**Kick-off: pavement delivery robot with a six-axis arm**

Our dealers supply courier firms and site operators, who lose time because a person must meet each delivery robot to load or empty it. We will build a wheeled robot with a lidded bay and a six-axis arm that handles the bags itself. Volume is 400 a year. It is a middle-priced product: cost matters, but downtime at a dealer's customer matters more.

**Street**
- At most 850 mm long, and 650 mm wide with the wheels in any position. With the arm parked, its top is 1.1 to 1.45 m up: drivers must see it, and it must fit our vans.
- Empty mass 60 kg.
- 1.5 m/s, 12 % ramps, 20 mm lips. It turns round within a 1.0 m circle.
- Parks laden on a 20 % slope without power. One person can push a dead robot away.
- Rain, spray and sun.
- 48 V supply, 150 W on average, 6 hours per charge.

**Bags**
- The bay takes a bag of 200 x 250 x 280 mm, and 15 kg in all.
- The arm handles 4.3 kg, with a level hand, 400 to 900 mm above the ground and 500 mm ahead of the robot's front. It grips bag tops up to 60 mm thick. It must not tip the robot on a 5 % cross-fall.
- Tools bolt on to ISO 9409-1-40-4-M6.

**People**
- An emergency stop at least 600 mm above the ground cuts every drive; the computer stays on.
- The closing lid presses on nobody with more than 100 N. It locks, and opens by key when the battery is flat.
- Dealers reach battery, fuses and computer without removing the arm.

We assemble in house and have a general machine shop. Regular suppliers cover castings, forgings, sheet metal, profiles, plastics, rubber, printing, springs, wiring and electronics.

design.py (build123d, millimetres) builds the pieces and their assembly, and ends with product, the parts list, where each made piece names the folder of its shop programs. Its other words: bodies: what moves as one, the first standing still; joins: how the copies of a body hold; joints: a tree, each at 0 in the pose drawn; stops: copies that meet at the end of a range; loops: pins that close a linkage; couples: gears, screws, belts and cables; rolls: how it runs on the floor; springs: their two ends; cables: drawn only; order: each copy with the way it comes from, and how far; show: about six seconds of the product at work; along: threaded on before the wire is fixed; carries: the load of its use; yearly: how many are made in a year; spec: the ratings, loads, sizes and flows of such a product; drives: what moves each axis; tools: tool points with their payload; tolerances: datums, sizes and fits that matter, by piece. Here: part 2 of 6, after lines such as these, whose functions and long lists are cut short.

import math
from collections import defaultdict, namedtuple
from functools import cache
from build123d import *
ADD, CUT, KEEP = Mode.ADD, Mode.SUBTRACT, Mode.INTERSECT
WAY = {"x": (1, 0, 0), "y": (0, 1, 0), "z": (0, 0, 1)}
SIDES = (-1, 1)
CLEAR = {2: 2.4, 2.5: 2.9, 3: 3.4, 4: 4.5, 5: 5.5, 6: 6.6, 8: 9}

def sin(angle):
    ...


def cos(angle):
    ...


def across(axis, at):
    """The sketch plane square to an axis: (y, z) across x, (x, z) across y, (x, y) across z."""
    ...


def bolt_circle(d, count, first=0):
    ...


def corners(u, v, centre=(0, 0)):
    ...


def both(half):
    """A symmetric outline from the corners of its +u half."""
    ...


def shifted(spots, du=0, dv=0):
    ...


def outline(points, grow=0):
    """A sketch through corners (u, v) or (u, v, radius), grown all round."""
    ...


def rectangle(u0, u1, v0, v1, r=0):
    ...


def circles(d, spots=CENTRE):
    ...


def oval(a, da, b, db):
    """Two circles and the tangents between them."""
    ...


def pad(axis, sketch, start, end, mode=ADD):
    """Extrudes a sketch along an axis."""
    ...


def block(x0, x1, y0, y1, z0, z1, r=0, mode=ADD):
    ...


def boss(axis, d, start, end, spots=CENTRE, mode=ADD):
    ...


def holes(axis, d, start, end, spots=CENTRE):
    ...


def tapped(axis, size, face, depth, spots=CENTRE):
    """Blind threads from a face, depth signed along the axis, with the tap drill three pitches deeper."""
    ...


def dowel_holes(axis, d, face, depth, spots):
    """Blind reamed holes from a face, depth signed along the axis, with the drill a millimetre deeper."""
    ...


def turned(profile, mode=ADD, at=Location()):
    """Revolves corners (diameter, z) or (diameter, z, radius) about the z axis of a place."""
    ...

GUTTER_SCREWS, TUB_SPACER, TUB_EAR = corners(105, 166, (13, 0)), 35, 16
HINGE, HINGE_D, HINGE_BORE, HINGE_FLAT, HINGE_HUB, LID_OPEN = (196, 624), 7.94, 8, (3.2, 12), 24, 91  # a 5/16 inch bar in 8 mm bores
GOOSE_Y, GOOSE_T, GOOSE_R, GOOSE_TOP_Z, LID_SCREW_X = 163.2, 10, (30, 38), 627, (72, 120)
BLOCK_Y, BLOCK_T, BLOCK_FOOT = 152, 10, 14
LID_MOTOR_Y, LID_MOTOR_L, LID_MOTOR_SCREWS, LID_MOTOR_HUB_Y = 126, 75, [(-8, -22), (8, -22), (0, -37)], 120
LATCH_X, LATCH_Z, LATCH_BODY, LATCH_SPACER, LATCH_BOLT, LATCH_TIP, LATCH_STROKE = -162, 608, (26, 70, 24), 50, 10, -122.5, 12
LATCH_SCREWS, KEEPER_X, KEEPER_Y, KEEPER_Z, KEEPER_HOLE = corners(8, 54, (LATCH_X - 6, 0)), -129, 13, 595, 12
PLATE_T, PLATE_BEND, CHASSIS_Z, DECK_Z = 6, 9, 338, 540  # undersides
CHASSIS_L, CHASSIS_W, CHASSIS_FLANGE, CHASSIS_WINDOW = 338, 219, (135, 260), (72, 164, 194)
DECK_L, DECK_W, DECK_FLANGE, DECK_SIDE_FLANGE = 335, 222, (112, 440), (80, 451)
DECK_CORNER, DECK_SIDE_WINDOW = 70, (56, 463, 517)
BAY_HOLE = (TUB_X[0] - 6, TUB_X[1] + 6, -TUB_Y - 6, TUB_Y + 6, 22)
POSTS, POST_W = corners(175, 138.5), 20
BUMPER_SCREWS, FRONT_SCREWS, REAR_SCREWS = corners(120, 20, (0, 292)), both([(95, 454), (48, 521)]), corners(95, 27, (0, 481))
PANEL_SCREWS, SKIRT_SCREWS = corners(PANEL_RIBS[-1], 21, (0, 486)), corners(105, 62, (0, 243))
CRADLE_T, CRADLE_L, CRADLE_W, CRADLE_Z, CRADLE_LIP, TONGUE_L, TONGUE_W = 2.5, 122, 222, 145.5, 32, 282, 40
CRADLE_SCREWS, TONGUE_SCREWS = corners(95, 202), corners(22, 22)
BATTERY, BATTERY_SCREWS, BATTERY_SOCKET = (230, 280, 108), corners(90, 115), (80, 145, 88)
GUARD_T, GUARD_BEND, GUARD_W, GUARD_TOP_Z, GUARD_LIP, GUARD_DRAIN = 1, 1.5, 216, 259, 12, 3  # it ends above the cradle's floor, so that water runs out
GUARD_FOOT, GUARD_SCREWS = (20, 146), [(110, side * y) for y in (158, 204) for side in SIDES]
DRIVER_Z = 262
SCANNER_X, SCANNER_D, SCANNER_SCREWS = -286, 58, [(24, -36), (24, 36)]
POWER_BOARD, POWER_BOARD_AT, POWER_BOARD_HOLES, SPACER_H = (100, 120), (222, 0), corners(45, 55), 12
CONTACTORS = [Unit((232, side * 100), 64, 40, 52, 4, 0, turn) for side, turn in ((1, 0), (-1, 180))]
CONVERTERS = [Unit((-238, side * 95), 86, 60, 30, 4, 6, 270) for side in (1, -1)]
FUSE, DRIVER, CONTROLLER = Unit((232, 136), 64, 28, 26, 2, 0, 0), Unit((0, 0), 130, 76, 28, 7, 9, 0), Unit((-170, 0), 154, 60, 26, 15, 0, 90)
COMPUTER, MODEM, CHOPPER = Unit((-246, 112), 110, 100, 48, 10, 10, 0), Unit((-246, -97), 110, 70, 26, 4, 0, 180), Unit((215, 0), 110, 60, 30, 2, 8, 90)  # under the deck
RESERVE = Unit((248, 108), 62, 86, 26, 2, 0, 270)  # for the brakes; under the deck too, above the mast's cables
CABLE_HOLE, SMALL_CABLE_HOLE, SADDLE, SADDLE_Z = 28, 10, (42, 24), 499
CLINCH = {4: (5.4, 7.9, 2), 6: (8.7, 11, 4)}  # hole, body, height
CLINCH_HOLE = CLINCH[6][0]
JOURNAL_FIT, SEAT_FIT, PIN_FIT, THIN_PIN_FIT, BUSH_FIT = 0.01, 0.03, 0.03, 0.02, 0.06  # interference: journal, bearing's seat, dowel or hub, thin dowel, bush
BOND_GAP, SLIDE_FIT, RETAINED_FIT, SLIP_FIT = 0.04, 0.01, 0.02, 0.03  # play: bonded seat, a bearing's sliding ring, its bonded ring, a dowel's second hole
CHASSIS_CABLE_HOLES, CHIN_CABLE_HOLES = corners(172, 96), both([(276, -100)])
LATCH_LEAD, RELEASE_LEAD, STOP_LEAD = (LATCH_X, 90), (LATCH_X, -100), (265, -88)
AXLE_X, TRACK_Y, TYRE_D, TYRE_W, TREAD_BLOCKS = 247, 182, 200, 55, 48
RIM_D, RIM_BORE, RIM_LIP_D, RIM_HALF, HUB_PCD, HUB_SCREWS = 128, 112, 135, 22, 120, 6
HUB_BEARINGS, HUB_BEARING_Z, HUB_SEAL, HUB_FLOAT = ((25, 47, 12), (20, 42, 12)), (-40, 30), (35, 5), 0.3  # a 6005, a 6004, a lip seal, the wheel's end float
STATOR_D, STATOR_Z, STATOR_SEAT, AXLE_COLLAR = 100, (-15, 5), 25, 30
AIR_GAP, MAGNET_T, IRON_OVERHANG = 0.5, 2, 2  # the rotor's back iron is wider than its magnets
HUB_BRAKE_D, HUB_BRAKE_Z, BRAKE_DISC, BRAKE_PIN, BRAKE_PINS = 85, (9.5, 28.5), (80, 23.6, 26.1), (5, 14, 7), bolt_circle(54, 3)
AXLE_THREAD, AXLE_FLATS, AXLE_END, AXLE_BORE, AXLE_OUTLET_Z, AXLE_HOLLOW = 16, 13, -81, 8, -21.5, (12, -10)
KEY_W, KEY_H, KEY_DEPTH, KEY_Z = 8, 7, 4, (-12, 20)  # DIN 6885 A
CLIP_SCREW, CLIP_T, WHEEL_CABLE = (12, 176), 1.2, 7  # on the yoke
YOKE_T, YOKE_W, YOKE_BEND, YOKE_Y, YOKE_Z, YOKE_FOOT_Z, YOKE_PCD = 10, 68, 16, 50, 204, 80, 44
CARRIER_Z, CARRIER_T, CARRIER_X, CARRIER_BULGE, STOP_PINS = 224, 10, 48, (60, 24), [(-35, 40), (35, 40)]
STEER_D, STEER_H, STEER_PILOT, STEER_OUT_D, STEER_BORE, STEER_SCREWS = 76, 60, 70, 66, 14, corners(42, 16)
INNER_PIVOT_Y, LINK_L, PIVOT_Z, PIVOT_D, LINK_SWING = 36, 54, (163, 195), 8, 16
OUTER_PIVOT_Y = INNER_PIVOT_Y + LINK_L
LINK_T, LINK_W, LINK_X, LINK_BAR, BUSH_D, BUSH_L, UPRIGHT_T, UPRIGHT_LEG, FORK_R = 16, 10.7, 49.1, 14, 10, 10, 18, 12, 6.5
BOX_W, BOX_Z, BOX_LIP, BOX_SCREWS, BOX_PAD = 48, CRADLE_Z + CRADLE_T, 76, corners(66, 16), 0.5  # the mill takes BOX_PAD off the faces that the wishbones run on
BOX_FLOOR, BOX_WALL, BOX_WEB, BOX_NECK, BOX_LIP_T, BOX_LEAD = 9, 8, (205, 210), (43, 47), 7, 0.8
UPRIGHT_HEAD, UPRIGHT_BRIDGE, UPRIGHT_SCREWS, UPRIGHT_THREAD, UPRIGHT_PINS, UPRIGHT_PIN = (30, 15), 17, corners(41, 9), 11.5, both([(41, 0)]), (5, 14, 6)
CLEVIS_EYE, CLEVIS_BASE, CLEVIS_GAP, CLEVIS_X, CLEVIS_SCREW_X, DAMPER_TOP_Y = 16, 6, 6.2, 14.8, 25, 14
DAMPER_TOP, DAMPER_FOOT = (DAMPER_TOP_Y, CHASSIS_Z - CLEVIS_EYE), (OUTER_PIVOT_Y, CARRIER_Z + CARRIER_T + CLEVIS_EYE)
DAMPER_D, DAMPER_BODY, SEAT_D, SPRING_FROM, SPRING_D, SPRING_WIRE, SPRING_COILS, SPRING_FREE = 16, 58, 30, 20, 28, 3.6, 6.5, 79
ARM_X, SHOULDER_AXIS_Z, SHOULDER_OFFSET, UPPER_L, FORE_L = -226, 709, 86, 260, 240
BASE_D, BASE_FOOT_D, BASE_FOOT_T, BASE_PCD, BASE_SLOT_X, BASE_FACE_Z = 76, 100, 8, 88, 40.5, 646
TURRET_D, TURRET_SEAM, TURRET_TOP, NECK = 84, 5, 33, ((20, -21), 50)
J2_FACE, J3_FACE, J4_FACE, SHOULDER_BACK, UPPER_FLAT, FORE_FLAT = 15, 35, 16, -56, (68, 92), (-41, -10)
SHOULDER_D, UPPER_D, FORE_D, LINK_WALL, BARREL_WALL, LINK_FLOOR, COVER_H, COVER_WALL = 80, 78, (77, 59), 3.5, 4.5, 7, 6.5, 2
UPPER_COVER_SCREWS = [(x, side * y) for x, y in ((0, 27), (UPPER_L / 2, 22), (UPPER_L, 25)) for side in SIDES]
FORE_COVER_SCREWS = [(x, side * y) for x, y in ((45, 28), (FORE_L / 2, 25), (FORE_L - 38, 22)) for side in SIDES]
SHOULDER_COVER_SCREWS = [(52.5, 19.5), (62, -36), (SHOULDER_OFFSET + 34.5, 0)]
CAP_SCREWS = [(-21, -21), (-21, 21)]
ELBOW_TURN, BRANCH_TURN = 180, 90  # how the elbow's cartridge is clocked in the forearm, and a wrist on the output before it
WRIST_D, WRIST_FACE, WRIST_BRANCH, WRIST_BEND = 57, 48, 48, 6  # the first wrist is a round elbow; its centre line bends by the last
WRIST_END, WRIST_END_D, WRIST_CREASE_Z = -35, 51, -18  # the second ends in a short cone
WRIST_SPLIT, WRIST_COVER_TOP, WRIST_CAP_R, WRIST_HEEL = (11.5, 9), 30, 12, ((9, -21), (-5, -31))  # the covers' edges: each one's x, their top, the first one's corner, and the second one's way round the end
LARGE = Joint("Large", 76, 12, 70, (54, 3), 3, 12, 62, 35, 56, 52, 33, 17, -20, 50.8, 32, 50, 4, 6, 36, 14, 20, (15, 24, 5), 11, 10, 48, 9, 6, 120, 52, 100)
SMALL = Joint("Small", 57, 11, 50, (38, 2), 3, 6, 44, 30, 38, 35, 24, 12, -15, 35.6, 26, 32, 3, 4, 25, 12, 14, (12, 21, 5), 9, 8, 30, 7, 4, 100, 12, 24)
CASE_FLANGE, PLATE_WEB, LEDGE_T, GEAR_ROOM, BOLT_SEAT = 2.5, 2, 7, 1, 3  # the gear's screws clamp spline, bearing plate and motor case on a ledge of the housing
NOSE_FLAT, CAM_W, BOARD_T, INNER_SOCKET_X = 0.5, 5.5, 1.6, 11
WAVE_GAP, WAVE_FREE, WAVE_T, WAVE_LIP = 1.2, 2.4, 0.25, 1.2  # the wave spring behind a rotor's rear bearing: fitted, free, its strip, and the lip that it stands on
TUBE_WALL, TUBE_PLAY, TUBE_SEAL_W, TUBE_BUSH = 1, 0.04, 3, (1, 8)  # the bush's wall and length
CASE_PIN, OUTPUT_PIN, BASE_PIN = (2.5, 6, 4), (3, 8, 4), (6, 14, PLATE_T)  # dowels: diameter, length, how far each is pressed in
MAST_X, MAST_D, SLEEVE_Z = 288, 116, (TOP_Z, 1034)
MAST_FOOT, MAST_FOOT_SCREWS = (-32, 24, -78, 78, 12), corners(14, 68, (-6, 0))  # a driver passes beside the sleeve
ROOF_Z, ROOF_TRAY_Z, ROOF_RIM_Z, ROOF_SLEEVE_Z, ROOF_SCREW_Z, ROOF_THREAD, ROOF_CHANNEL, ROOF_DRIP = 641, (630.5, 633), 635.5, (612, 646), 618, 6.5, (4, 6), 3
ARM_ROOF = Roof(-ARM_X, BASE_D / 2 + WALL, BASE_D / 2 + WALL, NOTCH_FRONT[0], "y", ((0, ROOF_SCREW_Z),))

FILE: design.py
HINGE_HUBS_Y, HINGE_END = (-GOOSE_Y - GOOSE_T / 2, LID_MOTOR_HUB_Y, GOOSE_Y + GOOSE_T / 2), GOOSE_Y + GOOSE_T + 4
LID_MOTOR_LEAD = (HINGE[0], (LID_MOTOR_Y + BLOCK_Y) / 2)


@cache
def make_hinge_shaft():
    """Along z, with a flat for the set screw of each hub."""
    (flat, width), end = HINGE_FLAT, HINGE_END
    with BuildPart() as shaft:
        turned([(0, -end), (HINGE_D - 2, -end), (HINGE_D, 1 - end), (HINGE_D, end - 1), (HINGE_D - 2, end), (0, end)])
        for z in HINGE_HUBS_Y:
            block(flat, HINGE_D, -HINGE_D, HINGE_D, z - width / 2, z + width / 2, mode=CUT)
    return shaft.part


@cache
def make_lid_motor():
    with BuildPart() as case:
        pad("y", rectangle(-12.5, 25, -44, 13, 6), LID_MOTOR_Y, BLOCK_Y)
        boss("z", 25, -LID_MOTOR_L, -44, [(0, LID_MOTOR_LEAD[1])])
        holes("y", 16.1, LID_MOTOR_Y, BLOCK_Y)
        holes("y", 22.2, LID_MOTOR_Y + 7.9, BLOCK_Y - 7.9)
        tapped("y", 4, BLOCK_Y, -8, LID_MOTOR_SCREWS)
    return case.part


@cache
def make_lid_motor_output():
    with BuildPart() as hub:
        boss("y", 16, LID_MOTOR_HUB_Y, BLOCK_Y - 0.5)
        boss("y", 22, LID_MOTOR_Y + 8, BLOCK_Y - 8)
        boss("y", HINGE_HUB, LID_MOTOR_HUB_Y - 5, LID_MOTOR_HUB_Y + 5)
        holes("y", HINGE_BORE, 0, BLOCK_Y)
        holes("x", 5, 0, HINGE_HUB, [(LID_MOTOR_HUB_Y, 0)])
    return hub.part


@cache
def make_latch():
    """Its bolt's axis on z = 0. Its screws stand clear of the gutter and the roof plate above."""
    (l, w, h), (x, y) = (size / 2 for size in LATCH_BODY), LATCH_SCREWS[1]
    foot = [(y + 5, LATCH_X + l), (y + 5, x - 5), (y - 5, x - 5), (w, LATCH_X - l)]
    with BuildPart() as case:
        block(LATCH_X - l, LATCH_X + l, -w, w, -h, h, 2)
        pad("z", outline([(u, v) for v, u in both(foot)]), -h, 3 - h)
        holes("z", CLEAR[4], -h, 3 - h, LATCH_SCREWS)
        holes("x", LATCH_BOLT + 0.06, LATCH_X, LATCH_X + l)
        block(LATCH_X + 1 - LATCH_STROKE, LATCH_X + 4, -7.03, 7.03, -7.03, 7.03, mode=CUT)
    return case.part


@cache
def make_latch_bolt():
    """The keeper pushes it back by its bevel when the lid is shut by hand."""
    r = LATCH_BOLT / 2
    with BuildPart() as bolt:
        boss("x", LATCH_BOLT, LATCH_X + 1, LATCH_TIP)
        block(LATCH_X + 1, LATCH_X + 4, -7, 7, -7, 7)
        pad("y", outline([(LATCH_TIP, 1 - r), (LATCH_TIP, r + 1), (LATCH_TIP - LATCH_BOLT, r + 1)]), -r - 1, r + 1, CUT)
    return bolt.part


# ---------------------------------------------------------------- frame
def bent_strip(path, thickness, radius):
    """The section of a sheet whose mid-line turns square corners along a path."""
    with BuildLine() as line:
        FilletPolyline(*path, radius=radius + thickness / 2)
    with BuildSketch() as section:
        with BuildLine():
            add(line.line)
            offset(amount=thickness / 2, side=Side.LEFT, closed=True)
        make_face()
        with BuildLine():
            add(line.line)
            offset(amount=thickness / 2, side=Side.RIGHT, closed=True)
        make_face()
    return section.sketch


def hanging_flanges(axis, reach, under, half_width, foot):
    """Two flanges bent down from a plate's opposite edges, to an outside reach."""
    mid, top = reach - PLATE_T / 2, under + PLATE_T / 2
    for side in SIDES:
        pad(axis, bent_strip([(side * (reach - 30), top), (side * mid, top), (side * mid, foot)], PLATE_T, PLATE_BEND), -half_width, half_width)


def unit_screws(unit):
    return shifted(bolt_circle(unit.l - 10, 2, unit.turn), *unit.centre)


def chassis_outline():
    end = CHASSIS_L - 26
    return outline(both([(end - 45, -CHASSIS_W, 20), (end, -CHASSIS_W + 45, 20), (end, CHASSIS_W - 45, 20), (end - 45, CHASSIS_W, 20)]))


def chassis_windows():
    """Between the cradle's screws, where the cradle's walls carry the bending."""
    x, inner, outer = CHASSIS_WINDOW
    return rectangle(-x, x, inner, outer, 14) + rectangle(-x, x, -outer, -inner, 14)


def on_axles(spots):
    return [spot for end in SIDES for spot in shifted(spots, end * AXLE_X)]


CHASSIS_THREADS = {6: on_axles(corners(CLEVIS_SCREW_X, DAMPER_TOP_Y)), 5: on_axles(BOX_SCREWS), 3: shifted(POWER_BOARD_HOLES, *POWER_BOARD_AT),
                   4: shifted(SCANNER_SCREWS, SCANNER_X) + [spot for unit in (*CONTACTORS, FUSE, *CONVERTERS, CONTROLLER) for spot in unit_screws(unit)]}


@cache
def make_chassis_plate():
    top = CHASSIS_Z + PLATE_T
    with BuildPart() as plate:
        pad("z", chassis_outline(), CHASSIS_Z, top)
        hanging_flanges("y", CHASSIS_L, CHASSIS_Z, *CHASSIS_FLANGE)
        pad("z", rectangle(*BAY_HOLE), CHASSIS_Z, top, CUT)
        pad("z", chassis_windows(), CHASSIS_Z, top, CUT)
        pad("x", rectangle(-95, 95, CHASSIS_FLANGE[1] + 14, CHASSIS_Z - 28, 10), -400, 400, CUT)
        holes("z", CABLE_HOLE, CHASSIS_Z, top, CHASSIS_CABLE_HOLES)
        holes("z", SMALL_CABLE_HOLE, CHASSIS_Z, top, CHIN_CABLE_HOLES)
        holes("z", CLEAR[8], CHASSIS_Z, top, POSTS)
        holes("z", CLEAR[6], CHASSIS_Z, top, CRADLE_SCREWS)
        for size, spots in CHASSIS_THREADS.items():
            holes("z", size, CHASSIS_Z, top, spots)
        holes("x", CLEAR[4], -400, 400, BUMPER_SCREWS)
    return plate.part


def deck_outline():
    end, side = DECK_L - 26, DECK_W - 26
    return outline(both([(end - DECK_CORNER, -side, 20), (end, DECK_CORNER - side, 20), (end, side - DECK_CORNER, 20), (end - DECK_CORNER, side, 20)]))


ARM_SCREWS, MAST_SCREWS = shifted(bolt_circle(BASE_PCD, 4, 45), ARM_X), shifted(MAST_FOOT_SCREWS, MAST_X)
ARM_PINS = shifted(bolt_circle(BASE_PCD, 2), ARM_X)
BLOCK_SCREWS = corners(BLOCK_FOOT, BLOCK_Y + BLOCK_T / 2, (HINGE[0], 0))
DECK_CABLE_HOLES = [LID_MOTOR_LEAD, LATCH_LEAD, RELEASE_LEAD, STOP_LEAD]
DECK_HOLES = [(BASE_D - 8, [(ARM_X, 0)]), (30, [(MAST_X, 0)]), (SMALL_CABLE_HOLE, DECK_CABLE_HOLES), (CLEAR[8], POSTS)]
DECK_THREADS = GUTTER_SCREWS + LATCH_SCREWS + [spot for unit in (COMPUTER, MODEM, CHOPPER, RESERVE) for spot in unit_screws(unit)]


@cache
def make_deck_plate():
    top = DECK_Z + PLATE_T
    with BuildPart() as plate:
        pad("z", deck_outline(), DECK_Z, top)
        hanging_flanges("y", DECK_L, DECK_Z, *DECK_FLANGE)
        hanging_flanges("x", DECK_W, DECK_Z, *DECK_SIDE_FLANGE)
        pad("z", rectangle(*BAY_HOLE), DECK_Z, top, CUT)
        pad("x", rectangle(-75, 75, DECK_FLANGE[1] + 14, DECK_Z - 28, 10), -400, 400, CUT)
        pad("y", rectangle(-DECK_SIDE_WINDOW[0], *DECK_SIDE_WINDOW, 10), -300, 300, CUT)
        for d, spots in DECK_HOLES:
            holes("z", d, DECK_Z, top, spots)
        holes("z", CLINCH_HOLE, DECK_Z, top, ARM_SCREWS + MAST_SCREWS)
        holes("z", BASE_PIN[0] - PIN_FIT, DECK_Z, top, ARM_PINS)
        holes("z", CLEAR[5], DECK_Z, top, BLOCK_SCREWS)
        holes("z", 4, DECK_Z, top, DECK_THREADS)
        holes("x", CLEAR[4], -400, 0, FRONT_SCREWS)
        holes("x", 4, 0, 400, REAR_SCREWS)
        holes("y", CLEAR[4], -300, 300, PANEL_SCREWS)
    return plate.part


POST_H = DECK_Z - CHASSIS_Z - PLATE_T


@cache
def make_post():
    with BuildPart() as post:
        block(-POST_W / 2, POST_W / 2, -POST_W / 2, POST_W / 2, 0, POST_H)
        tapped("z", 8, 0, 17)
        tapped("z", 8, POST_H, -17)
    return post.part


DRIVER_SCREWS = corners(DRIVER.l / 2 - 5, DRIVER.w / 2 - 10, (0, DRIVER_Z))


def cradle_floor():
    """The tongues that brace the feet of the axle boxes."""
    return outline(both([(CRADLE_L, -TONGUE_W - 22), (CRADLE_L + 22, -TONGUE_W), (TONGUE_L, -TONGUE_W, 8), (TONGUE_L, TONGUE_W, 8), (CRADLE_L + 22, TONGUE_W), (CRADLE_L, TONGUE_W + 22)]))


@cache
def make_battery_cradle():
    y, low, high = CRADLE_W - CRADLE_T / 2, CRADLE_Z + CRADLE_T / 2, CHASSIS_Z - CRADLE_T / 2
    with BuildPart() as cradle:
        pad("x", bent_strip(both([(CRADLE_W - CRADLE_LIP, high), (y, high), (y, low)]), CRADLE_T, CRADLE_T), -CRADLE_L, CRADLE_L)
        pad("z", cradle_floor(), CRADLE_Z, BOX_Z)
        holes("z", CLEAR[6], CRADLE_Z, BOX_Z, BATTERY_SCREWS + on_axles(TONGUE_SCREWS))
        holes("z", CLEAR[4], CRADLE_Z, BOX_Z, both(GUARD_SCREWS))
        holes("z", CLINCH_HOLE, CHASSIS_Z - CRADLE_T, CHASSIS_Z, CRADLE_SCREWS)
        holes("y", CLEAR[4], -300, 300, SKIRT_SCREWS)
        holes("y", CLINCH[4][0], -300, 300, DRIVER_SCREWS)
    return cradle.part


@cache
def make_splash_guard():
    """It shuts an end of the cradle against the wheels' spray; its feet stand beside the battery."""
    x, low, high, (length, gap) = CRADLE_L - GUARD_T / 2, BOX_Z + GUARD_T / 2, GUARD_TOP_Z - GUARD_T / 2, GUARD_FOOT
    with BuildPart() as guard:
        pad("y", bent_strip([(CRADLE_L - length, low), (x, low), (x, high), (CRADLE_L + GUARD_LIP, high)], GUARD_T, GUARD_BEND), -GUARD_W, GUARD_W)
        block(0, CRADLE_L + 1, -gap, gap, BOX_Z, BOX_Z + GUARD_DRAIN, mode=CUT)
        holes("z", CLINCH[4][0], BOX_Z, BOX_Z + GUARD_T, GUARD_SCREWS)
    return guard.part


BOX_PIVOTS = [(side * INNER_PIVOT_Y, z) for side in SIDES for z in PIVOT_Z]


def axle_box_section(stock=0):
    """The outline and the hollow of the extrusion: a stiff cell for the pivots, and two walls up to the chassis."""
    (low, high), (inner, outer), face, lip = BOX_WEB, BOX_NECK, CARRIER_X + stock, CHASSIS_Z - BOX_LIP_T
    edge = [(face, BOX_Z), (face, high), (outer, high), (outer, lip), (BOX_LIP, lip), (BOX_LIP, CHASSIS_Z), (inner, CHASSIS_Z), (inner, high + 3), (inner - 3, high)]
    x, thin, thick = TONGUE_SCREWS[-1][0], BOX_Z + high - low, BOX_Z + BOX_FLOOR
    return both(edge), both([(x - 8, thin), (x - 6, thick), (x + 6, thick), (x + 8, thin), (CARRIER_X - BOX_WALL, thin), (CARRIER_X - BOX_WALL, low)])

@cache
def make_axle_box(stock=0):
    """It carries the four inner pivots of an axle's wishbones."""
    edge, hollow = axle_box_section(stock)
    with BuildPart() as box:
        pad("y", outline(edge), -BOX_W, BOX_W)
        pad("y", outline(hollow), -BOX_W, BOX_W, CUT)
        if not stock:
            for x, y in corners(1, 1):  # lead-in for the forks
                pad("z", outline([(x * (CARRIER_X - BOX_LEAD), y * BOX_W), (x * CARRIER_X, y * BOX_W), (x * CARRIER_X, y * (BOX_W - BOX_LEAD))]), BOX_Z, BOX_WEB[1], CUT)
            holes("x", PIVOT_D, -100, 100, BOX_PIVOTS)
            holes("z", CLEAR[5], CHASSIS_Z - BOX_LIP_T, CHASSIS_Z, BOX_SCREWS)
            holes("z", 6, BOX_Z, BOX_Z + BOX_FLOOR, TONGUE_SCREWS)
    return box.part


# ---------------------------------------------------------------- suspension and steering: x = 0 on the axle line, outboard is +y
def damper_length(swing=0):
    foot = (DAMPER_FOOT[0] - LINK_L * (1 - cos(swing)), DAMPER_FOOT[1] + LINK_L * sin(swing))
    return math.dist(DAMPER_TOP, foot)


DAMPER_L = damper_length()
BUMP, DROOP = DAMPER_L - damper_length(LINK_SWING), damper_length(-LINK_SWING) - DAMPER_L
SPRING_L = round(DAMPER_L - 17 - SPRING_FROM, 1)


@cache
def make_wishbone():
    """About its inner pivot."""
    with BuildPart() as link:
        pad("x", rectangle(-LINK_T / 2, LINK_L + LINK_T / 2, -LINK_T / 2, LINK_T / 2, LINK_T / 2), -LINK_X - LINK_W, LINK_X + LINK_W)
        block(-LINK_X, LINK_X, -LINK_T - 10, (LINK_L - LINK_BAR) / 2, -LINK_T, LINK_T, FORK_R, CUT)
        block(-LINK_X, LINK_X, (LINK_L + LINK_BAR) / 2, LINK_L + LINK_T + 10, -LINK_T, LINK_T, FORK_R, CUT)
        holes("x", BUSH_D, -100, 100, [(0, 0), (LINK_L, 0)])
    return link.part


def upright_section():
    """The extrusion: a stem for the pivots under a wide head."""
    width, height = UPRIGHT_HEAD
    return both([(UPRIGHT_T / 2, PIVOT_Z[0] - 9), (UPRIGHT_T / 2, CARRIER_Z - height), (width / 2, CARRIER_Z - height), (width / 2, CARRIER_Z)])


@cache
def make_upright(sawn=False):
    inner, bridge = CARRIER_X - UPRIGHT_LEG, CARRIER_Z - UPRIGHT_BRIDGE
    with BuildPart() as upright:
        pad("x", outline(upright_section()), -CARRIER_X, CARRIER_X)
        if not sawn:
            pad("y", rectangle(-inner, inner, 100, bridge, FORK_R), -UPRIGHT_T, UPRIGHT_T, CUT)
            holes("x", PIVOT_D, -CARRIER_X, CARRIER_X, [(0, z) for z in PIVOT_Z])
            holes("z", 6, bridge, CARRIER_Z, both([(CLEVIS_SCREW_X, 0)]))
            tapped("z", 5, CARRIER_Z, -UPRIGHT_THREAD, UPRIGHT_SCREWS)
            holes("z", UPRIGHT_PIN[0] - PIN_FIT, CARRIER_Z - UPRIGHT_PIN[2] - 1, CARRIER_Z, UPRIGHT_PINS)
    return upright.part


@cache
def make_clevis():
    """Its foot on z = 0, the eye along x."""
    top, end = CLEVIS_EYE + 7, CLEVIS_SCREW_X + 7
    with BuildPart() as clevis:
        pad("y", outline(both([(end, 0), (end, CLEVIS_BASE), (CLEVIS_X, CLEVIS_BASE, 3.5), (CLEVIS_X, top), (CLEVIS_GAP, top), (CLEVIS_GAP, 4, 3.5)])), -UPRIGHT_T / 2, UPRIGHT_T / 2)
        holes("x", PIVOT_D, -end, end, [(0, CLEVIS_EYE)])
        holes("z", CLEAR[6], 0, CLEVIS_BASE, [(-CLEVIS_SCREW_X, 0), (CLEVIS_SCREW_X, 0)])
    return clevis.part


@cache
def make_carrier_plate(stock=0):
    """About the steering axis; it widens beside the bore, where the tyre's side force bends it."""
    inner, top, (wide, y) = OUTER_PIVOT_Y - TRACK_Y, CARRIER_Z + CARRIER_T, CARRIER_BULGE
    with BuildPart() as plate:
        pad("z", outline(both([(CARRIER_X, inner - UPRIGHT_HEAD[0] / 2, 3), (CARRIER_X, -y - 30, 30), (wide, -y, 20), (wide, y, 12), (CARRIER_X - 3, 47.5, 10)])), CARRIER_Z, top)
        holes("z", STEER_PILOT - 2 * stock, CARRIER_Z, top)
        holes("z", 5, CARRIER_Z, top, STEER_SCREWS)
        holes("z", 8 - PIN_FIT, CARRIER_Z, top, STOP_PINS)
        holes("z", CLEAR[6], CARRIER_Z, top, both([(CLEVIS_SCREW_X, inner)]))
        holes("z", CLEAR[5], CARRIER_Z, top, shifted(UPRIGHT_SCREWS, 0, inner))
        holes("z", UPRIGHT_PIN[0] + SLIP_FIT, CARRIER_Z, top, shifted(UPRIGHT_PINS, 0, inner))
    return plate.part


def axle_hole(grow):
    with BuildSketch() as hole:
        Circle(AXLE_THREAD / 2 + grow)
        Rectangle(AXLE_FLATS + 2 * grow, 2 * AXLE_THREAD, mode=KEEP)
    return hole.sketch


YOKE_SCREWS = bolt_circle(YOKE_PCD, 4, 45)


@cache
def make_yoke():
    """About the steering axis."""
    y, z = -YOKE_Y - YOKE_T / 2, YOKE_Z + YOKE_T / 2
    with BuildPart() as yoke:
        pad("x", bent_strip([(0, z), (y, z), (y, YOKE_FOOT_Z)], YOKE_T, YOKE_BEND), -YOKE_W / 2, YOKE_W / 2)
        boss("z", YOKE_W, YOKE_Z, YOKE_Z + YOKE_T)
        pad("y", Pos(0, TYRE_D / 2) * axle_hole(0.1), -100, 0, CUT)
        holes("y", 4, -100, 0, [CLIP_SCREW])
        holes("z", CLEAR[6], YOKE_Z, YOKE_Z + YOKE_T, YOKE_SCREWS)
        for spot in YOKE_SCREWS:
            turned([(0, 0), (13.44, 0), (0, 6.72)], CUT, Pos(*spot, YOKE_Z))
    return yoke.part


@cache
def make_steering_drive():
    foot = CARRIER_Z + CARRIER_T
    with BuildPart() as case:
        block(-CARRIER_X, CARRIER_X, -23, 23, foot, foot + 6, 5)
        turned([(0, foot), (STEER_D, foot), (STEER_D, foot + 38), (STEER_D - 10, foot + 40), (STEER_D - 10, foot + STEER_H, 4), (0, foot + STEER_H)])
        turned([(STEER_OUT_D + 0.1, foot), (STEER_OUT_D + 0.1, CARRIER_Z + 2), (STEER_PILOT - 0.1, CARRIER_Z + 2), (STEER_PILOT - 0.1, foot)])
        turned([(0, foot), (STEER_OUT_D + 0.1, foot), (STEER_OUT_D + 0.1, foot + 3.9), (STEER_OUT_D + 4.1, foot + 3.9), (STEER_OUT_D + 4.1, foot + 12.1), (0, foot + 12.1)], CUT)
        block(-8, 8, -40, -30, foot + 44, foot + 56, 1)
        holes("z", CLEAR[5], foot, foot + 6, STEER_SCREWS)
        holes("z", STEER_BORE, foot, foot + STEER_H)
    return case.part


@cache
def make_steering_output():
    face, foot = YOKE_Z + YOKE_T, CARRIER_Z + CARRIER_T
    with BuildPart() as output:
        turned([(0, face), (STEER_OUT_D, face), (STEER_OUT_D, foot + 4), (STEER_OUT_D + 4, foot + 4), (STEER_OUT_D + 4, foot + 12), (0, foot + 12)])
        tapped("z", 6, face, 13, YOKE_SCREWS)
        holes("z", STEER_BORE, face, foot + 12)
        pad("x", outline([(0, face), (0, foot + 9), (-7, foot + 2), (-16, face + 10), (-40, face + 8.5), (-40, face)]), -4.5, 4.5, CUT)  # the wheel cable's way
    return output.part


PISTON_Z = DAMPER_BODY - 4 - DROOP


@cache
def make_damper_body():
    """From its eye along +z. The spring seat's thread passes over the eye and its sleeve."""
    with BuildPart() as body:
        boss("x", 14, -4, 4)
        boss("x", 11, -6, 6)
        turned([(0, 5), (10, 5), (10, 13), (18, 13), (18, 24), (DAMPER_D, 24), (DAMPER_D, DAMPER_BODY), (0, DAMPER_BODY)])
        holes("x", PIVOT_D + 0.05, -6, 6)
        holes("z", 12.1, 16, DAMPER_BODY - 4)
        holes("z", 6.1, 16, DAMPER_BODY)
    return body.part


@cache
def make_damper_rod():
    seat, buffer = SPRING_FROM + SPRING_L, DAMPER_BODY + BUMP
    with BuildPart() as rod:
        boss("x", 14, -6, 6, [(0, DAMPER_L)])
        turned([(0, PISTON_Z - 8), (12, PISTON_Z - 8), (12, PISTON_Z), (6, PISTON_Z), (6, buffer), (15, buffer), (19, seat), (SEAT_D, seat), (SEAT_D, seat + 3), (10, seat + 3), (10, DAMPER_L - 5), (0, DAMPER_L - 5)])
        holes("x", PIVOT_D + 0.05, -6, 6, [(0, DAMPER_L)])
    return rod.part


@cache
def make_spring_seat():
    with BuildPart() as seat:
        turned([(18, 14), (SEAT_D - 1, 14), (SEAT_D, 14.5), (SEAT_D, SPRING_FROM), (20, SPRING_FROM), (20, 23), (18, 23)])
    return seat.part


@cache
def make_spring():
    with BuildPart() as spring:
        boss("z", SPRING_D, 0, SPRING_L)
        holes("z", SPRING_D - 2 * SPRING_WIRE, 0, SPRING_L)
    return spring.part


# ---------------------------------------------------------------- hub wheel: z along the axle, outward
HUB_BOLTS = bolt_circle(HUB_PCD, HUB_SCREWS)
CAP_Z, COVER_Z, CAP_POCKET, COVER_POCKET, HUB_SPIGOT = RIM_HALF + 3, -RIM_HALF - 3, (64, 84), (59, 81, -29, 6), RIM_BORE - 0.1
CAP_TOP, CAP_DISH = 46, (56, 78, 1.2)  # a sunk ring between the cap's middle and its bead


@cache
def make_tyre():
    half = TYRE_W / 2
    side = [(RIM_D, RIM_HALF), (RIM_LIP_D + 1, RIM_HALF), (RIM_LIP_D + 6, half - 1.5), (164, half, 30), (TYRE_D - 3, half - 2, 13), (TYRE_D, 6)]
    with BuildPart() as tyre:
        turned([*side, *((d, -z, *r) for d, z, *r in reversed(side))])
        for z in (-11, 0, 11):
            turned([(TYRE_D - 6, z - 1), (TYRE_D - 6, z + 1), (TYRE_D + 2, z + 1.4), (TYRE_D + 2, z - 1.4)], CUT)
        for way in SIDES:
            with BuildSketch() as grooves:
                with PolarLocations(TYRE_D / 2, TREAD_BLOCKS, 180 / TREAD_BLOCKS * (way > 0)):
                    Rectangle(7, 2.4)
            pad("z", grooves.sketch, way * 2.5, way * 18, CUT)
            with BuildSketch() as shoulder:
                with PolarLocations(TYRE_D / 2 - 6, TREAD_BLOCKS, 180 / TREAD_BLOCKS * (way > 0)):
                    Rectangle(20, 3.6)
            pad("z", shoulder.sketch, way * 21, way * 30, CUT)
    return tyre.part


@cache
def make_rim():
    with BuildPart() as rim:
        turned([(RIM_BORE + 1, -RIM_HALF), (RIM_D - 1.5, -RIM_HALF), (RIM_D, -RIM_HALF + 1.5), (RIM_D, RIM_HALF), (RIM_LIP_D, RIM_HALF), (RIM_LIP_D, CAP_Z - 0.5),
                (RIM_LIP_D - 1, CAP_Z), (RIM_BORE + 1, CAP_Z), (RIM_BORE, CAP_Z - 0.5), (RIM_BORE, -RIM_HALF + 0.5)])
        tapped("z", 3, CAP_Z, -7, HUB_BOLTS)
        tapped("z", 3, -RIM_HALF, 7, HUB_BOLTS)
    return rim.part


@cache
def make_hub_cap(milled=True):
    (_, race, width), face, spigot = HUB_BEARINGS[1], HUB_BEARING_Z[1], HUB_SPIGOT
    seat, floor = race - SEAT_FIT, face + width
    with BuildPart() as cap:
        turned([(0, CAP_TOP), (83, CAP_TOP), (88, 44), (90, 42), (113, CAP_Z + 3), (128, CAP_Z + 3), (129, CAP_Z + 2.5), (129, CAP_Z), (spigot, CAP_Z), (spigot, CAP_Z - 2.5), (spigot - 1, CAP_Z - 3),
                (106, CAP_Z - 3), (104, CAP_Z + 1), (97, face), (seat + 1, face), (seat, face + 0.5), (seat, floor), (34, floor), (34, floor + 1.5), (0, floor + 1.5)])
        if milled:
            turned([(CAP_POCKET[0], face), (CAP_POCKET[1], face), (CAP_POCKET[1], floor), (CAP_POCKET[0], floor)], CUT)
            dowel_holes("z", BRAKE_PIN[0] - PIN_FIT, face, BRAKE_PIN[2], BRAKE_PINS)
            inside, outside, depth = CAP_DISH
            pad("z", circles(outside) - circles(inside), CAP_TOP - depth, CAP_TOP, CUT)
        holes("z", CLEAR[3], CAP_Z, CAP_Z + 3, HUB_BOLTS)
    return cap.part


@cache
def make_hub_cover(milled=True):
    seat, bearing, spigot = HUB_BEARINGS[0][1] - SEAT_FIT, HUB_BEARING_Z[0], HUB_SPIGOT
    with BuildPart() as cover:
        turned([(HUB_SEAL[0] + 1, -47), (46, -47), (50, -43), (72, -41), (100, -33), (113, COVER_Z), (RIM_LIP_D - 1, COVER_Z), (RIM_LIP_D, COVER_Z + 0.5), (RIM_LIP_D, -RIM_HALF),
                (spigot, -RIM_HALF), (spigot, -RIM_HALF + 2), (spigot - 1, -RIM_HALF + 2.5), (106, -RIM_HALF + 2.5), (104, -26), (96, -29), (seat + 1, -29), (seat, -29.5), (seat, bearing),
                (HUB_SEAL[0], bearing), (HUB_SEAL[0], -46.5)])
        if milled:
            inside, outside, face, depth = COVER_POCKET
            turned([(inside, face), (outside, face), (outside, face - depth), (inside, face - depth)], CUT)
        holes("z", CLEAR[3], COVER_Z, -RIM_HALF, HUB_BOLTS)
    return cover.part


KEY_FLOOR = STATOR_SEAT / 2 - KEY_DEPTH


def key_outline():
    return rectangle(-KEY_W / 2, KEY_W / 2, *KEY_Z, KEY_W / 2)


def hub_keyway():
    block(0, KEY_FLOOR + KEY_H + 0.3, -KEY_W / 2 - 0.02, KEY_W / 2 + 0.02, -50, 50, mode=CUT)


@cache
def make_key():
    with BuildPart() as key:
        pad("x", key_outline(), KEY_FLOOR, KEY_FLOOR + KEY_H)
    return key.part


@cache
def make_axle():
    (inner, _, width), (outer, _, _) = HUB_BEARINGS
    inner, outer, seat, collar, step_z = inner - SLIDE_FIT, outer - SLIDE_FIT, STATOR_SEAT + PIN_FIT, HUB_BEARING_Z[0] + width, HUB_BEARING_Z[1] - HUB_FLOAT
    with BuildPart() as axle:
        turned([(0, step_z + width), (outer - 1, step_z + width), (outer, step_z + width - 0.5), (outer, step_z), (STATOR_SEAT - 1, step_z), (seat, step_z - 0.5),
                (seat, STATOR_Z[0]), (AXLE_COLLAR, STATOR_Z[0]), (AXLE_COLLAR, collar), (inner, collar), (inner, -YOKE_Y + 0.5), (inner - 0.6, -YOKE_Y),
                (AXLE_THREAD, -YOKE_Y), (AXLE_THREAD, AXLE_END + 1), (AXLE_THREAD - 2, AXLE_END), (0, AXLE_END)])
        holes("z", AXLE_BORE, AXLE_END, AXLE_OUTLET_Z + 5)
        holes("z", *AXLE_HOLLOW, step_z + width)
        holes("y", AXLE_BORE, 0, 20, [(0, AXLE_OUTLET_Z)])
        pad("x", key_outline(), KEY_FLOOR, STATOR_SEAT, CUT)
        for side in SIDES:
            block(side * AXLE_FLATS / 2, side * 10, -12, 12, AXLE_END, -YOKE_Y, mode=CUT)
    return axle.part


@cache
def make_hub_stator():
    with BuildSketch() as stack:
        Circle(STATOR_D / 2)
        with PolarLocations(STATOR_D / 2, 18, 10):
            Rectangle(28, 3, mode=CUT)
        Circle(31, mode=CUT)
    with BuildSketch() as coils:
        with PolarLocations(42.5, 18):
            Rectangle(12, 11)
    with BuildPart() as stator:
        pad("z", stack.sketch, *STATOR_Z)
        pad("z", coils.sketch, STATOR_Z[0] - 3.5, STATOR_Z[1] + 3.5)
        boss("z", 63, sum(STATOR_Z) / 2 - 2, sum(STATOR_Z) / 2 + 2)
        boss("z", 37, *STATOR_Z)
        holes("z", STATOR_SEAT, *STATOR_Z)
        hub_keyway()
        holes("z", 10, *STATOR_Z, bolt_circle(48, 6, 30))
    return stator.part


@cache
def make_hub_magnets():
    """The magnets in their steel ring, which carries all of their flux, since the rim is aluminium."""
    outside, depth = RIM_BORE - BOND_GAP, AIR_GAP + MAGNET_T
    with BuildSketch() as ring:
        Circle(outside / 2)
        Circle(STATOR_D / 2 + AIR_GAP, mode=CUT)
        with PolarLocations(STATOR_D / 2, 20):
            Rectangle(2 * depth, 1.5, mode=CUT)
    with BuildPart() as rotor:
        pad("z", ring.sketch, *STATOR_Z)
        pad("z", circles(outside) - circles(STATOR_D + 2 * depth), STATOR_Z[0] - IRON_OVERHANG, STATOR_Z[1] + IRON_OVERHANG)
    return rotor.part


@cache
def make_hub_brake():
    """Magnet, armature and counter-plate, which grip the disc from both sides; its maker sets the air gap."""
    (low, high), (disc, under, over), bore = HUB_BRAKE_Z, BRAKE_DISC, STATOR_SEAT + PIN_FIT + BOND_GAP
    with BuildPart() as magnet:
        turned([(bore, STATOR_Z[1]), (37, STATOR_Z[1]), (37, low), (HUB_BRAKE_D, low), (HUB_BRAKE_D, high), (62, high), (62, over + 0.1), (disc + 1, over + 0.1), (disc + 1, under - 0.1),
                (62, under - 0.1), (62, under - 1.6), (bore, under - 1.6)])
        hub_keyway()
    return magnet.part


@cache
def make_hub_brake_disc():
    """It floats on three dowels of the hub cap."""
    with BuildPart() as disc:
        boss("z", *BRAKE_DISC)
        holes("z", 42, *BRAKE_DISC[1:])
        holes("z", BRAKE_PIN[0] + 0.2, *BRAKE_DISC[1:], BRAKE_PINS)
    return disc.part


# ---------------------------------------------------------------- joint cartridges
Stack = namedtuple("Stack", "spline flange ledge plate motor motor_end wall wall_end shaft_end board")


def stack(j):
    """Heights in a cartridge, from the circular spline back to the driver board."""
    flange, plate = j.rear - PLATE_WEB, j.rear - 6
    motor_end = plate - 1 - j.motor_l
    wall_end = motor_end - 6 - WAVE_GAP - WAVE_LIP
    shaft_end = wall_end - j.brake - 2.7
    return Stack(j.rear + 0.5 + j.spline_pilot[1], flange, flange - CASE_FLANGE, plate, plate - 1, motor_end, motor_end - 1, wall_end, shaft_end, shaft_end - 3)


def case_bolts(j):
    return bolt_circle(j.bolt_pcd, j.bolts, 180 / j.bolts)


def output_screws(j):
    return bolt_circle(j.out_pcd, j.out_screws, 90)


def board_screws(j):
    return [(0, side * (j.seat + j.rim_d) / 4) for side in SIDES]


def shoulder_bore(j):
    """Behind a bearing's outer ring."""
    return j.bearing[1] - 3.5


def lead_hole(j):
    return (2 - j.rim_d / 2, 0)


# Two dowels clock each cartridge, to its housing and to the next link; its encoder's zero is set between them on the bench.
def case_pin(j, turn=0):
    return bolt_circle(j.bolt_pcd, 1, turn)


def output_pin(j, turn=0):
    return bolt_circle(j.out_pcd, 1, 90 + 180 / j.out_screws + turn)


@cache
def make_motor_case(j):
    s, outside, race, bore = stack(j), j.seat - 0.04, j.bearing[1] + SLIDE_FIT, shoulder_bore(j)
    with BuildPart() as case:
        turned([(j.motor_d + 0.8, s.flange), (j.spline_d, s.flange), (j.spline_d, s.ledge), (outside, s.ledge), (outside, s.board + 0.5), (outside - 1, s.board),
                (j.rim_d + 0.6, s.board), (j.rim_d, s.board + 0.3), (j.rim_d, s.wall_end), (bore, s.wall_end), (bore, s.wall_end + WAVE_LIP), (race, s.wall_end + WAVE_LIP), (race, s.wall - 0.3),
                (race + 0.6, s.wall), (j.motor_d - 2, s.wall), (j.motor_d - 2, s.motor_end), (j.motor_d, s.motor_end), (j.motor_d, s.flange - 0.4)])
        holes("z", CLEAR[j.bolt], s.ledge, s.flange, case_bolts(j))
        holes("z", CASE_PIN[0] + SLIP_FIT, s.ledge, s.flange, case_pin(j))
        holes("z", 3, s.wall_end, s.wall, [lead_hole(j)])
        tapped("z", 2, s.board, 4.5, board_screws(j))
    return case.part


@cache
def make_bearing_plate(j):
    """Pressed into the motor case; it centres the circular spline by its pilot."""
    s, spigot, pilot, race, bore = stack(j), j.motor_d + THIN_PIN_FIT, j.spline_pilot[0], j.bearing[1] + RETAINED_FIT, shoulder_bore(j)
    with BuildPart() as plate:
        turned([(bore, j.rear), (pilot, j.rear), (pilot, s.spline - 0.3), (pilot + 0.6, s.spline), (j.spline_d, s.spline), (j.spline_d, s.flange), (spigot, s.flange), (spigot, s.plate + 0.3),
                (spigot - 0.6, s.plate), (race + 0.6, s.plate), (race, s.plate + 0.3), (race, s.plate + 5), (bore, s.plate + 5)])
        holes("z", CLEAR[j.bolt], s.flange, s.spline, case_bolts(j))
    return plate.part


def nose_flat(j):
    """Where the flat lies that drives the wave generator."""
    return j.bearing[0] / 2 - NOSE_FLAT


@cache
def make_rotor_shaft(j):
    s, journal, body, front = stack(j), j.bearing[0] + JOURNAL_FIT, j.bearing[0] + 2.5, j.rear + CAM_W
    bush, floor = j.tube_d + 2 * TUBE_BUSH[0], s.shaft_end + TUBE_BUSH[1]
    with BuildPart() as shaft:
        turned([(j.shaft_bore, front), (journal - 0.8, front), (journal, front - 0.4), (journal, s.plate), (body - 0.6, s.plate), (body, s.plate - 0.3), (body, s.wall), (journal, s.wall),
                (journal, s.shaft_end + 0.3), (journal - 0.6, s.shaft_end), (bush + 0.6, s.shaft_end), (bush, s.shaft_end + 0.3), (bush, floor), (j.shaft_bore, floor + 0.5)])
        block(nose_flat(j), body, -body, body, j.rear, front, mode=CUT)
    return shaft.part


@cache
def make_cable_tube(j):
    """Ground to run in the lip seal and in an ISO 3547 bush; its tapered end leads it through both."""
    low, high, outside, bore = stack(j).board + 0.8, j.ring + 2, j.tube_d - TUBE_PLAY, j.tube_d - 2 * TUBE_WALL
    with BuildPart() as tube:
        turned([(outside - 0.6, low), (outside, low + 0.6), (outside, high), (bore + 0.8, high), (bore, high - 0.4), (bore, low + 0.4), (bore + 0.8, low)])
    return tube.part


@cache
def make_joint_ring(j):
    bore = j.spline_d + BOND_GAP
    with BuildPart() as ring:
        turned([(bore + 0.6, 0), (j.ring_d - 0.6, 0), (j.ring_d, 0.3), (j.ring_d, j.ring - 0.7), (j.ring_d - 0.6, j.ring - 0.4), (bore, j.ring - 0.4), (bore, 0.3)])
    return ring.part


CUP_FLOOR, CUP_BOSS_H = 3, 8


@cache
def make_reducer(j):
    """The circular spline, and on it the housing with the outer ring of the crossed roller bearing; drawn as one solid"""
    top, race, bore, pilot, spline = j.ring - 0.5, j.out_d + 0.1, j.cup_d + 0.2, j.spline_pilot[0] - 0.02, stack(j).spline
    with BuildSketch() as pockets:
        with PolarLocations(j.bolt_pcd / 2 + j.bolt, j.bolts, 180 / j.bolts):
            SlotCenterToCenter(2 * j.bolt, 2 * j.bolt)
    with BuildPart() as body:
        turned([(bore, j.rear + 0.5), (pilot, j.rear + 0.5), (pilot, spline), (j.spline_d, spline), (j.spline_d, top), (race, top), (race, 9), (race + 4, 7), (race, 5),
                (race, CUP_FLOOR + 0.3), (bore, CUP_FLOOR + 0.3)])
        holes("z", CLEAR[j.bolt], spline, BOLT_SEAT, case_bolts(j))
        pad("z", pockets.sketch, BOLT_SEAT, top, CUT)
    return body.part


@cache
def make_flexspline(j):
    """The flexspline's cup with the output flange, and inside the cup its boss and clamp ring."""
    floor, bore = CUP_FLOOR, j.tube_d + BOND_GAP
    with BuildPart() as output:
        turned([(bore, j.ring + 2), (j.pilot - 0.8, j.ring + 2), (j.pilot - 0.02, j.ring + 1.6), (j.pilot - 0.02, j.ring), (j.out_d, j.ring), (j.out_d, 8.95), (j.out_d + 3.9, 7), (j.out_d, 5.05),
                (j.out_d, floor), (j.cup_d, floor), (j.cup_d, j.rear + 0.5), (j.cup_d - 1.2, j.rear + 0.5), (j.cup_d - 1.2, floor - 0.5), (j.cup_boss, floor - 0.5),
                (j.cup_boss, floor - CUP_BOSS_H), (bore, floor - CUP_BOSS_H)])
        holes("z", j.out_screw, j.ring - j.out_l + LINK_FLOOR - 1, j.ring, output_screws(j))
        holes("z", OUTPUT_PIN[0] - PIN_FIT, j.ring - OUTPUT_PIN[2], j.ring, output_pin(j))
    return output.part


@cache
def make_wave_generator(j):
    """Its hub stops on the inner ring of the rotor's front bearing, and ahead of the shaft it seats the tube's lip seal."""
    bore, stop, hub, cam, front = j.bearing[0] - JOURNAL_FIT, j.bearing[0] + 2.5, j.bearing[0] + 6, j.cup_d - 1.4, CAM_W + TUBE_SEAL_W + 0.5
    with BuildPart() as generator:
        turned([(bore + 0.6, -1), (stop, -1), (stop, 0.5), (cam, 0.5), (cam, CAM_W), (hub, CAM_W), (hub, front), (bore + 0.6, front), (bore, front - 0.5), (bore, -0.7)])
        block(nose_flat(j) + 0.02, j.bearing[0] / 2 + 1, -4, 4, 0.5, CAM_W)
    return generator.part


@cache
def make_joint_stator(j):
    with BuildSketch() as teeth:
        with PolarLocations(j.rotor_d / 2, 12, 15):
            Rectangle((j.motor_d - j.rotor_d) * 0.7, 1.4)
    with BuildPart() as stator:
        turned([(j.rotor_d + 0.6, 2), (j.rotor_d + 2, 2), (j.rotor_d + 2, 0), (j.motor_d - 0.04, 0), (j.motor_d - 0.04, j.motor_l - 2), (j.motor_d - 3, j.motor_l - 2), (j.motor_d - 3, j.motor_l),
                (j.rotor_d + 2, j.motor_l), (j.rotor_d + 2, j.motor_l - 2), (j.rotor_d + 0.6, j.motor_l - 2)])
        pad("z", teeth.sketch, 0, j.motor_l, CUT)
    return stator.part


@cache
def make_joint_rotor(j):
    return washer(j.bearing[0] + 2.54, j.rotor_d, j.motor_l - 2)


@cache
def make_joint_brake(j):
    bore, room, outside = j.bearing[0] + 5, j.rim_d - 7, j.rim_d - BOND_GAP
    with BuildPart() as body:
        turned([(bore, 0), (outside, 0), (outside, j.brake - 0.5), (bore, j.brake - 0.5), (bore, 3.1), (room, 3.1), (room, 1.4), (bore, 1.4)])
        pad("z", rectangle(-j.rim_d, lead_hole(j)[0] + 2, -2, 2, 2), 0, j.brake, CUT)
    return body.part


def brake_square(j, grow=0):
    with BuildSketch() as square:
        Circle(j.bearing[0] / 2 + 2 + grow)
        Rectangle(j.bearing[0] + 2.6 + 2 * grow, j.bearing[0] + 2.6 + 2 * grow, mode=KEEP)
    return square.sketch


@cache
def make_joint_brake_hub(j):
    """Its bore is finished to grade 6. Pressed on the shaft's journal up to the rear bearing's inner ring, it holds several times the brake's torque."""
    stop = -WAVE_GAP - WAVE_LIP
    with BuildPart() as hub:
        pad("z", brake_square(j), 0, j.brake - 1)
        boss("z", j.bearing[0] + 2.4, stop, 0)
        holes("z", j.bearing[0] - JOURNAL_FIT, stop, j.brake)
    return hub.part


@cache
def make_joint_brake_disc(j):
    """It floats along the square of its hub."""
    with BuildPart() as disc:
        boss("z", j.rim_d - 8, 1.5, 3)
        pad("z", brake_square(j, 0.03), 1.5, 3, CUT)
    return disc.part


@cache
def make_joint_driver(j):
    """The board's face on z = 0, its parts and two keyed sockets below."""
    with BuildPart() as board:
        boss("z", j.seat - 1, -BOARD_T, 0)
        holes("z", j.tube_d + 4, -BOARD_T, 0)
        holes("z", CLEAR[2], -BOARD_T, 0, board_screws(j))
        block(INNER_SOCKET_X, INNER_SOCKET_X + 6, -5, 5, -BOARD_T - j.socket_h, -BOARD_T)
        block(-14, -8, -5, 5, -BOARD_T - j.socket_h, -BOARD_T)
        for x, y in bolt_circle(j.seat - 13, 3, 0)[1:] + bolt_circle(j.seat - 13, 6, 0)[1::4]:
            block(x - 2.5, x + 2.5, y - 2.5, y + 2.5, -BOARD_T - 1.2, -BOARD_T)
    return board.part


# ---------------------------------------------------------------- arm castings; stock is what the mill takes off their faces and bores
def ledge_back(j):
    return stack(j).ledge - LEDGE_T


def cartridge_seat(axis, j, face, spot, stock=0, turn=0):
    """The room for a cartridge's gear, and in the ledge below it the bore, threads and dowel hole; the output looks along +axis."""
    ledge, back = face + stack(j).ledge, face + ledge_back(j)
    holes(axis, j.spline_d + GEAR_ROOM - 2 * stock, face + stock, ledge + stock, [spot])
    holes(axis, j.seat - 2 * stock, face, back, [spot])
    if not stock:
        holes(axis, j.bolt, ledge, back, shifted(case_bolts(j), *spot))
        dowel_holes(axis, CASE_PIN[0] - THIN_PIN_FIT, ledge, -CASE_PIN[2], shifted(case_pin(j, turn), *spot))


def output_seat(axis, j, face, spot, stock=0, turn=0):
    """The pilot bore, screw holes and dowel hole in a floor that stands on a cartridge's output."""
    holes(axis, j.pilot - 2 * stock, face - stock, face + LINK_FLOOR + 1, [spot])
    if not stock:
        holes(axis, CLEAR[j.out_screw], face, face + LINK_FLOOR + 1, shifted(output_screws(j), *spot))
        holes(axis, OUTPUT_PIN[0] + SLIP_FIT, face, face + LINK_FLOOR + 1, shifted(output_pin(j, turn), *spot))


def cover_posts(axis, spots, root, face, depth, stock):
    boss(axis, 7, root, face, spots)
    if not stock:
        tapped(axis, 2.5, face, depth, spots)


@cache
def make_arm_base(stock=0):
    foot, face, ledge = DECK_Z + PLATE_T - BASE_FACE_Z, stock, ledge_back(LARGE)
    with BuildPart() as base:
        turned([(BASE_D - 8, foot - stock), (BASE_FOOT_D, foot - stock), (BASE_FOOT_D, foot + BASE_FOOT_T), (BASE_D, foot + BASE_FOOT_T, 1), (BASE_D, face), (50, face), (50, ledge), (BASE_D - 8, ledge, 1)])
        cartridge_seat("z", LARGE, 0, (0, 0), stock)
        if not stock:
            holes("z", CLEAR[6], foot, foot + BASE_FOOT_T, bolt_circle(BASE_PCD, 4, 45))
            for side in SIDES:
                tapped("y", 3, side * BASE_D / 2, -side * ROOF_THREAD, shifted(ARM_ROOF.screws, 0, -BASE_FACE_Z))
            half = (BASE_PIN[0] + SLIP_FIT) / 2  # a hole for one of the deck's dowels, a slot for the other
            holes("z", 2 * half, foot, foot + BASE_FOOT_T, [(-BASE_PCD / 2, 0)])
            block(BASE_SLOT_X, BASE_FOOT_D, -half, half, foot, foot + BASE_FOOT_T, half, CUT)
    return base.part


TURRET_FOOT = BASE_FACE_Z + LARGE.ring - SHOULDER_AXIS_Z
J2_SPOT = (SHOULDER_OFFSET, 0)


def shoulder_outline(inset=0):
    return oval(J2_SPOT, SHOULDER_D - 2 * inset, NECK[0], NECK[1] - 2 * inset)


def neck_pocket():
    """Beside the gear's room, up to the two cover posts."""
    (upper, _), (lower, _) = SHOULDER_COVER_SCREWS[:2]
    return shoulder_outline(1 + LINK_WALL) - circles(SHOULDER_D - 2, [J2_SPOT]) - rectangle(upper - 4.5, 200, 0, 60) - rectangle(lower - 4.5, 200, -60, 0)

@cache
def make_shoulder(stock=0):
    """z up the first axis, the second axis along y."""
    back = SHOULDER_BACK - stock
    with BuildPart() as shoulder:
        boss("z", TURRET_D, TURRET_FOOT - stock, TURRET_SEAM)
        pad("y", shoulder_outline(1), back, J2_FACE - 8)
        boss("y", SHOULDER_D, back, J2_FACE + stock, [J2_SPOT])
        pad("y", shoulder_outline(1 + LINK_WALL), back, J2_FACE + ledge_back(LARGE), CUT)
        pad("y", neck_pocket(), back, J2_FACE - 13, CUT)
        holes("z", TURRET_D - 2 * LINK_WALL, TURRET_FOOT + LINK_FLOOR, TURRET_SEAM)
        holes("z", TURRET_D + 1, TURRET_SEAM, 60)
        cover_posts("y", SHOULDER_COVER_SCREWS, J2_FACE - 12, back, 7, stock)
        for x, y in CAP_SCREWS:
            pad("z", oval((x, y), 7, (1.28 * x, 1.28 * y), 6), TURRET_FOOT + LINK_FLOOR, TURRET_SEAM)
        cartridge_seat("y", LARGE, J2_FACE, J2_SPOT, stock)
        output_seat("z", LARGE, TURRET_FOOT, (0, 0), stock)
        if not stock:
            tapped("z", 2.5, TURRET_SEAM, -7, CAP_SCREWS)
    return shoulder.part


def flared_barrel(x, d, face, flat, flare):
    """A joint's barrel, which sweeps into the flat of its link."""
    way = math.copysign(1, flat - face)
    turned([(0, face), (d, face), (d, flat - way * 0.5, flare), (d + 2 * flare + 12, flat + way * 0.5), (d + 2 * flare + 12, flat + way * 2), (0, flat + way * 2)], at=Pos(x, 0, 0))


def flared_bore(x, d, face, floor, flat, flare):
    """The room inside a barrel. It follows the flare, so that the wall stays even."""
    way = math.copysign(1, flat - face)
    inside, r = flat + way * LINK_WALL, flare + BARREL_WALL
    section = rectangle(0, d / 2 + flare, floor, inside + way * 2) - rectangle(d / 2 - BARREL_WALL, d + 2 * r, inside + way, inside - way * 4 * r, r)
    revolve(Pos(x, 0, 0) * (Plane.XZ * section), Axis((x, 0, 0), WAY["z"]))


def upper_outline(inset=0):
    return oval((0, 0), UPPER_D - 2 * inset, (UPPER_L, 0), UPPER_D - 2 - 2 * inset)


def fore_outline(inset=0):
    return oval((0, 0), FORE_D[0] - 2 * inset, (FORE_L, 0), FORE_D[1] - 2 * inset)


@cache
def make_upper_arm(stock=0):
    """z along the shoulder's axis, x to the elbow."""
    (flat, back), ends = UPPER_FLAT, ((0, J2_FACE + LARGE.ring, UPPER_D - 1, 26), (UPPER_L, J3_FACE + LARGE.ring, UPPER_D - 3, 17))
    with BuildPart() as room:
        pad("z", upper_outline(), flat + LINK_WALL, back + stock)
        for x, face, d, flare in ends:
            flared_bore(x, d, face, face + LINK_FLOOR, flat, flare)
        pad("z", upper_outline(LINK_WALL + 0.5), 0, 120, KEEP)
    with BuildPart() as link:
        pad("z", upper_outline(-5), flat, back + stock)
        for x, face, d, flare in ends:
            flared_barrel(x, d, face - stock, flat, flare)
        pad("z", upper_outline(), 0, 120, KEEP)
        add(room.part, mode=CUT)
        for (x, y), root in zip(UPPER_COVER_SCREWS, (ends[0][1], ends[0][1], flat, flat, ends[1][1], ends[1][1])):
            block(x - 3.2, x + 3.2, y, math.copysign(UPPER_D / 2 - 3, y), root + 3, back - 2)
            cover_posts("z", [(x, y)], root + 3, back + stock, -7, stock)
        for x, face, d, flare in ends:
            output_seat("z", LARGE, face, (x, 0), stock)
    return link.part


@cache
def make_forearm(stock=0):
    """z along the elbow's axis, x to the wrist."""
    (back, flat), ends = FORE_FLAT, ((0, LARGE, J3_FACE, FORE_D[0] - 1, 26), (FORE_L, SMALL, J4_FACE, FORE_D[1] - 1.5, 17))
    with BuildPart() as room:
        pad("z", fore_outline(), back - stock, flat - LINK_WALL)
        for x, j, face, d, flare in ends:
            flared_bore(x, d, face, face + ledge_back(j), flat, flare)
        pad("z", fore_outline(LINK_WALL + 0.5), -60, 60, KEEP)
        for x, y in FORE_COVER_SCREWS:
            block(x - 3.2, x + 3.2, y, 2 * y, back + 1, J3_FACE, mode=CUT)
        holes("z", 7, back - stock, J3_FACE, FORE_COVER_SCREWS)
    with BuildPart() as link:
        pad("z", fore_outline(-5), back - stock, flat)
        for x, j, face, d, flare in ends:
            flared_barrel(x, d, face + stock, flat, flare)
        pad("z", fore_outline(), -60, 60, KEEP)
        add(room.part, mode=CUT)
        for x, j, face, d, flare in ends:
            cartridge_seat("z", j, face, (x, 0), stock, ELBOW_TURN * (j is LARGE))
        if not stock:
            tapped("z", 2.5, back, 7, FORE_COVER_SCREWS)
    return link.part


@cache
def first_wrist_skin(wall=0):
    d, bend = WRIST_D - 2 * wall, WRIST_BEND
    with BuildPart() as skin:
        boss("z", d, bend, WRIST_FACE + 2)
        boss("x", d, -WRIST_BRANCH - 2, -bend)
        revolve(across("z", bend) * (circles(d) & rectangle(-bend, d, -d, d)), Axis((-bend, 0, bend), WAY["y"]), 90)
    return skin.part


@cache
def second_wrist_skin(wall=0):
    with BuildPart() as skin:
        turned([(0, WRIST_END + wall), (WRIST_END_D - 2 * wall, WRIST_END + wall, 2.5 - wall), (WRIST_D - 2 * wall, WRIST_CREASE_Z), (WRIST_D - 2 * wall, WRIST_FACE + 2), (0, WRIST_FACE + 2)])
        boss("x", WRIST_D - 1 - 2 * wall, -WRIST_BRANCH - 2, 0)
    return skin.part


def first_cover_edge(gap=0):
    return outline([(WRIST_SPLIT[0], -50), (50, -50), (50, WRIST_COVER_TOP - gap), (WRIST_SPLIT[0], WRIST_COVER_TOP - gap, WRIST_CAP_R)])


def second_cover_edge(gap=0):
    knee, (x, z) = WRIST_HEEL
    return outline([(-50, -50), (50, -50), (50, WRIST_COVER_TOP - gap), (WRIST_SPLIT[1], WRIST_COVER_TOP - gap, 3), knee, (x, z - gap), (-50, z - gap)])


Wrist = namedtuple("Wrist", "skin edge floor corner")
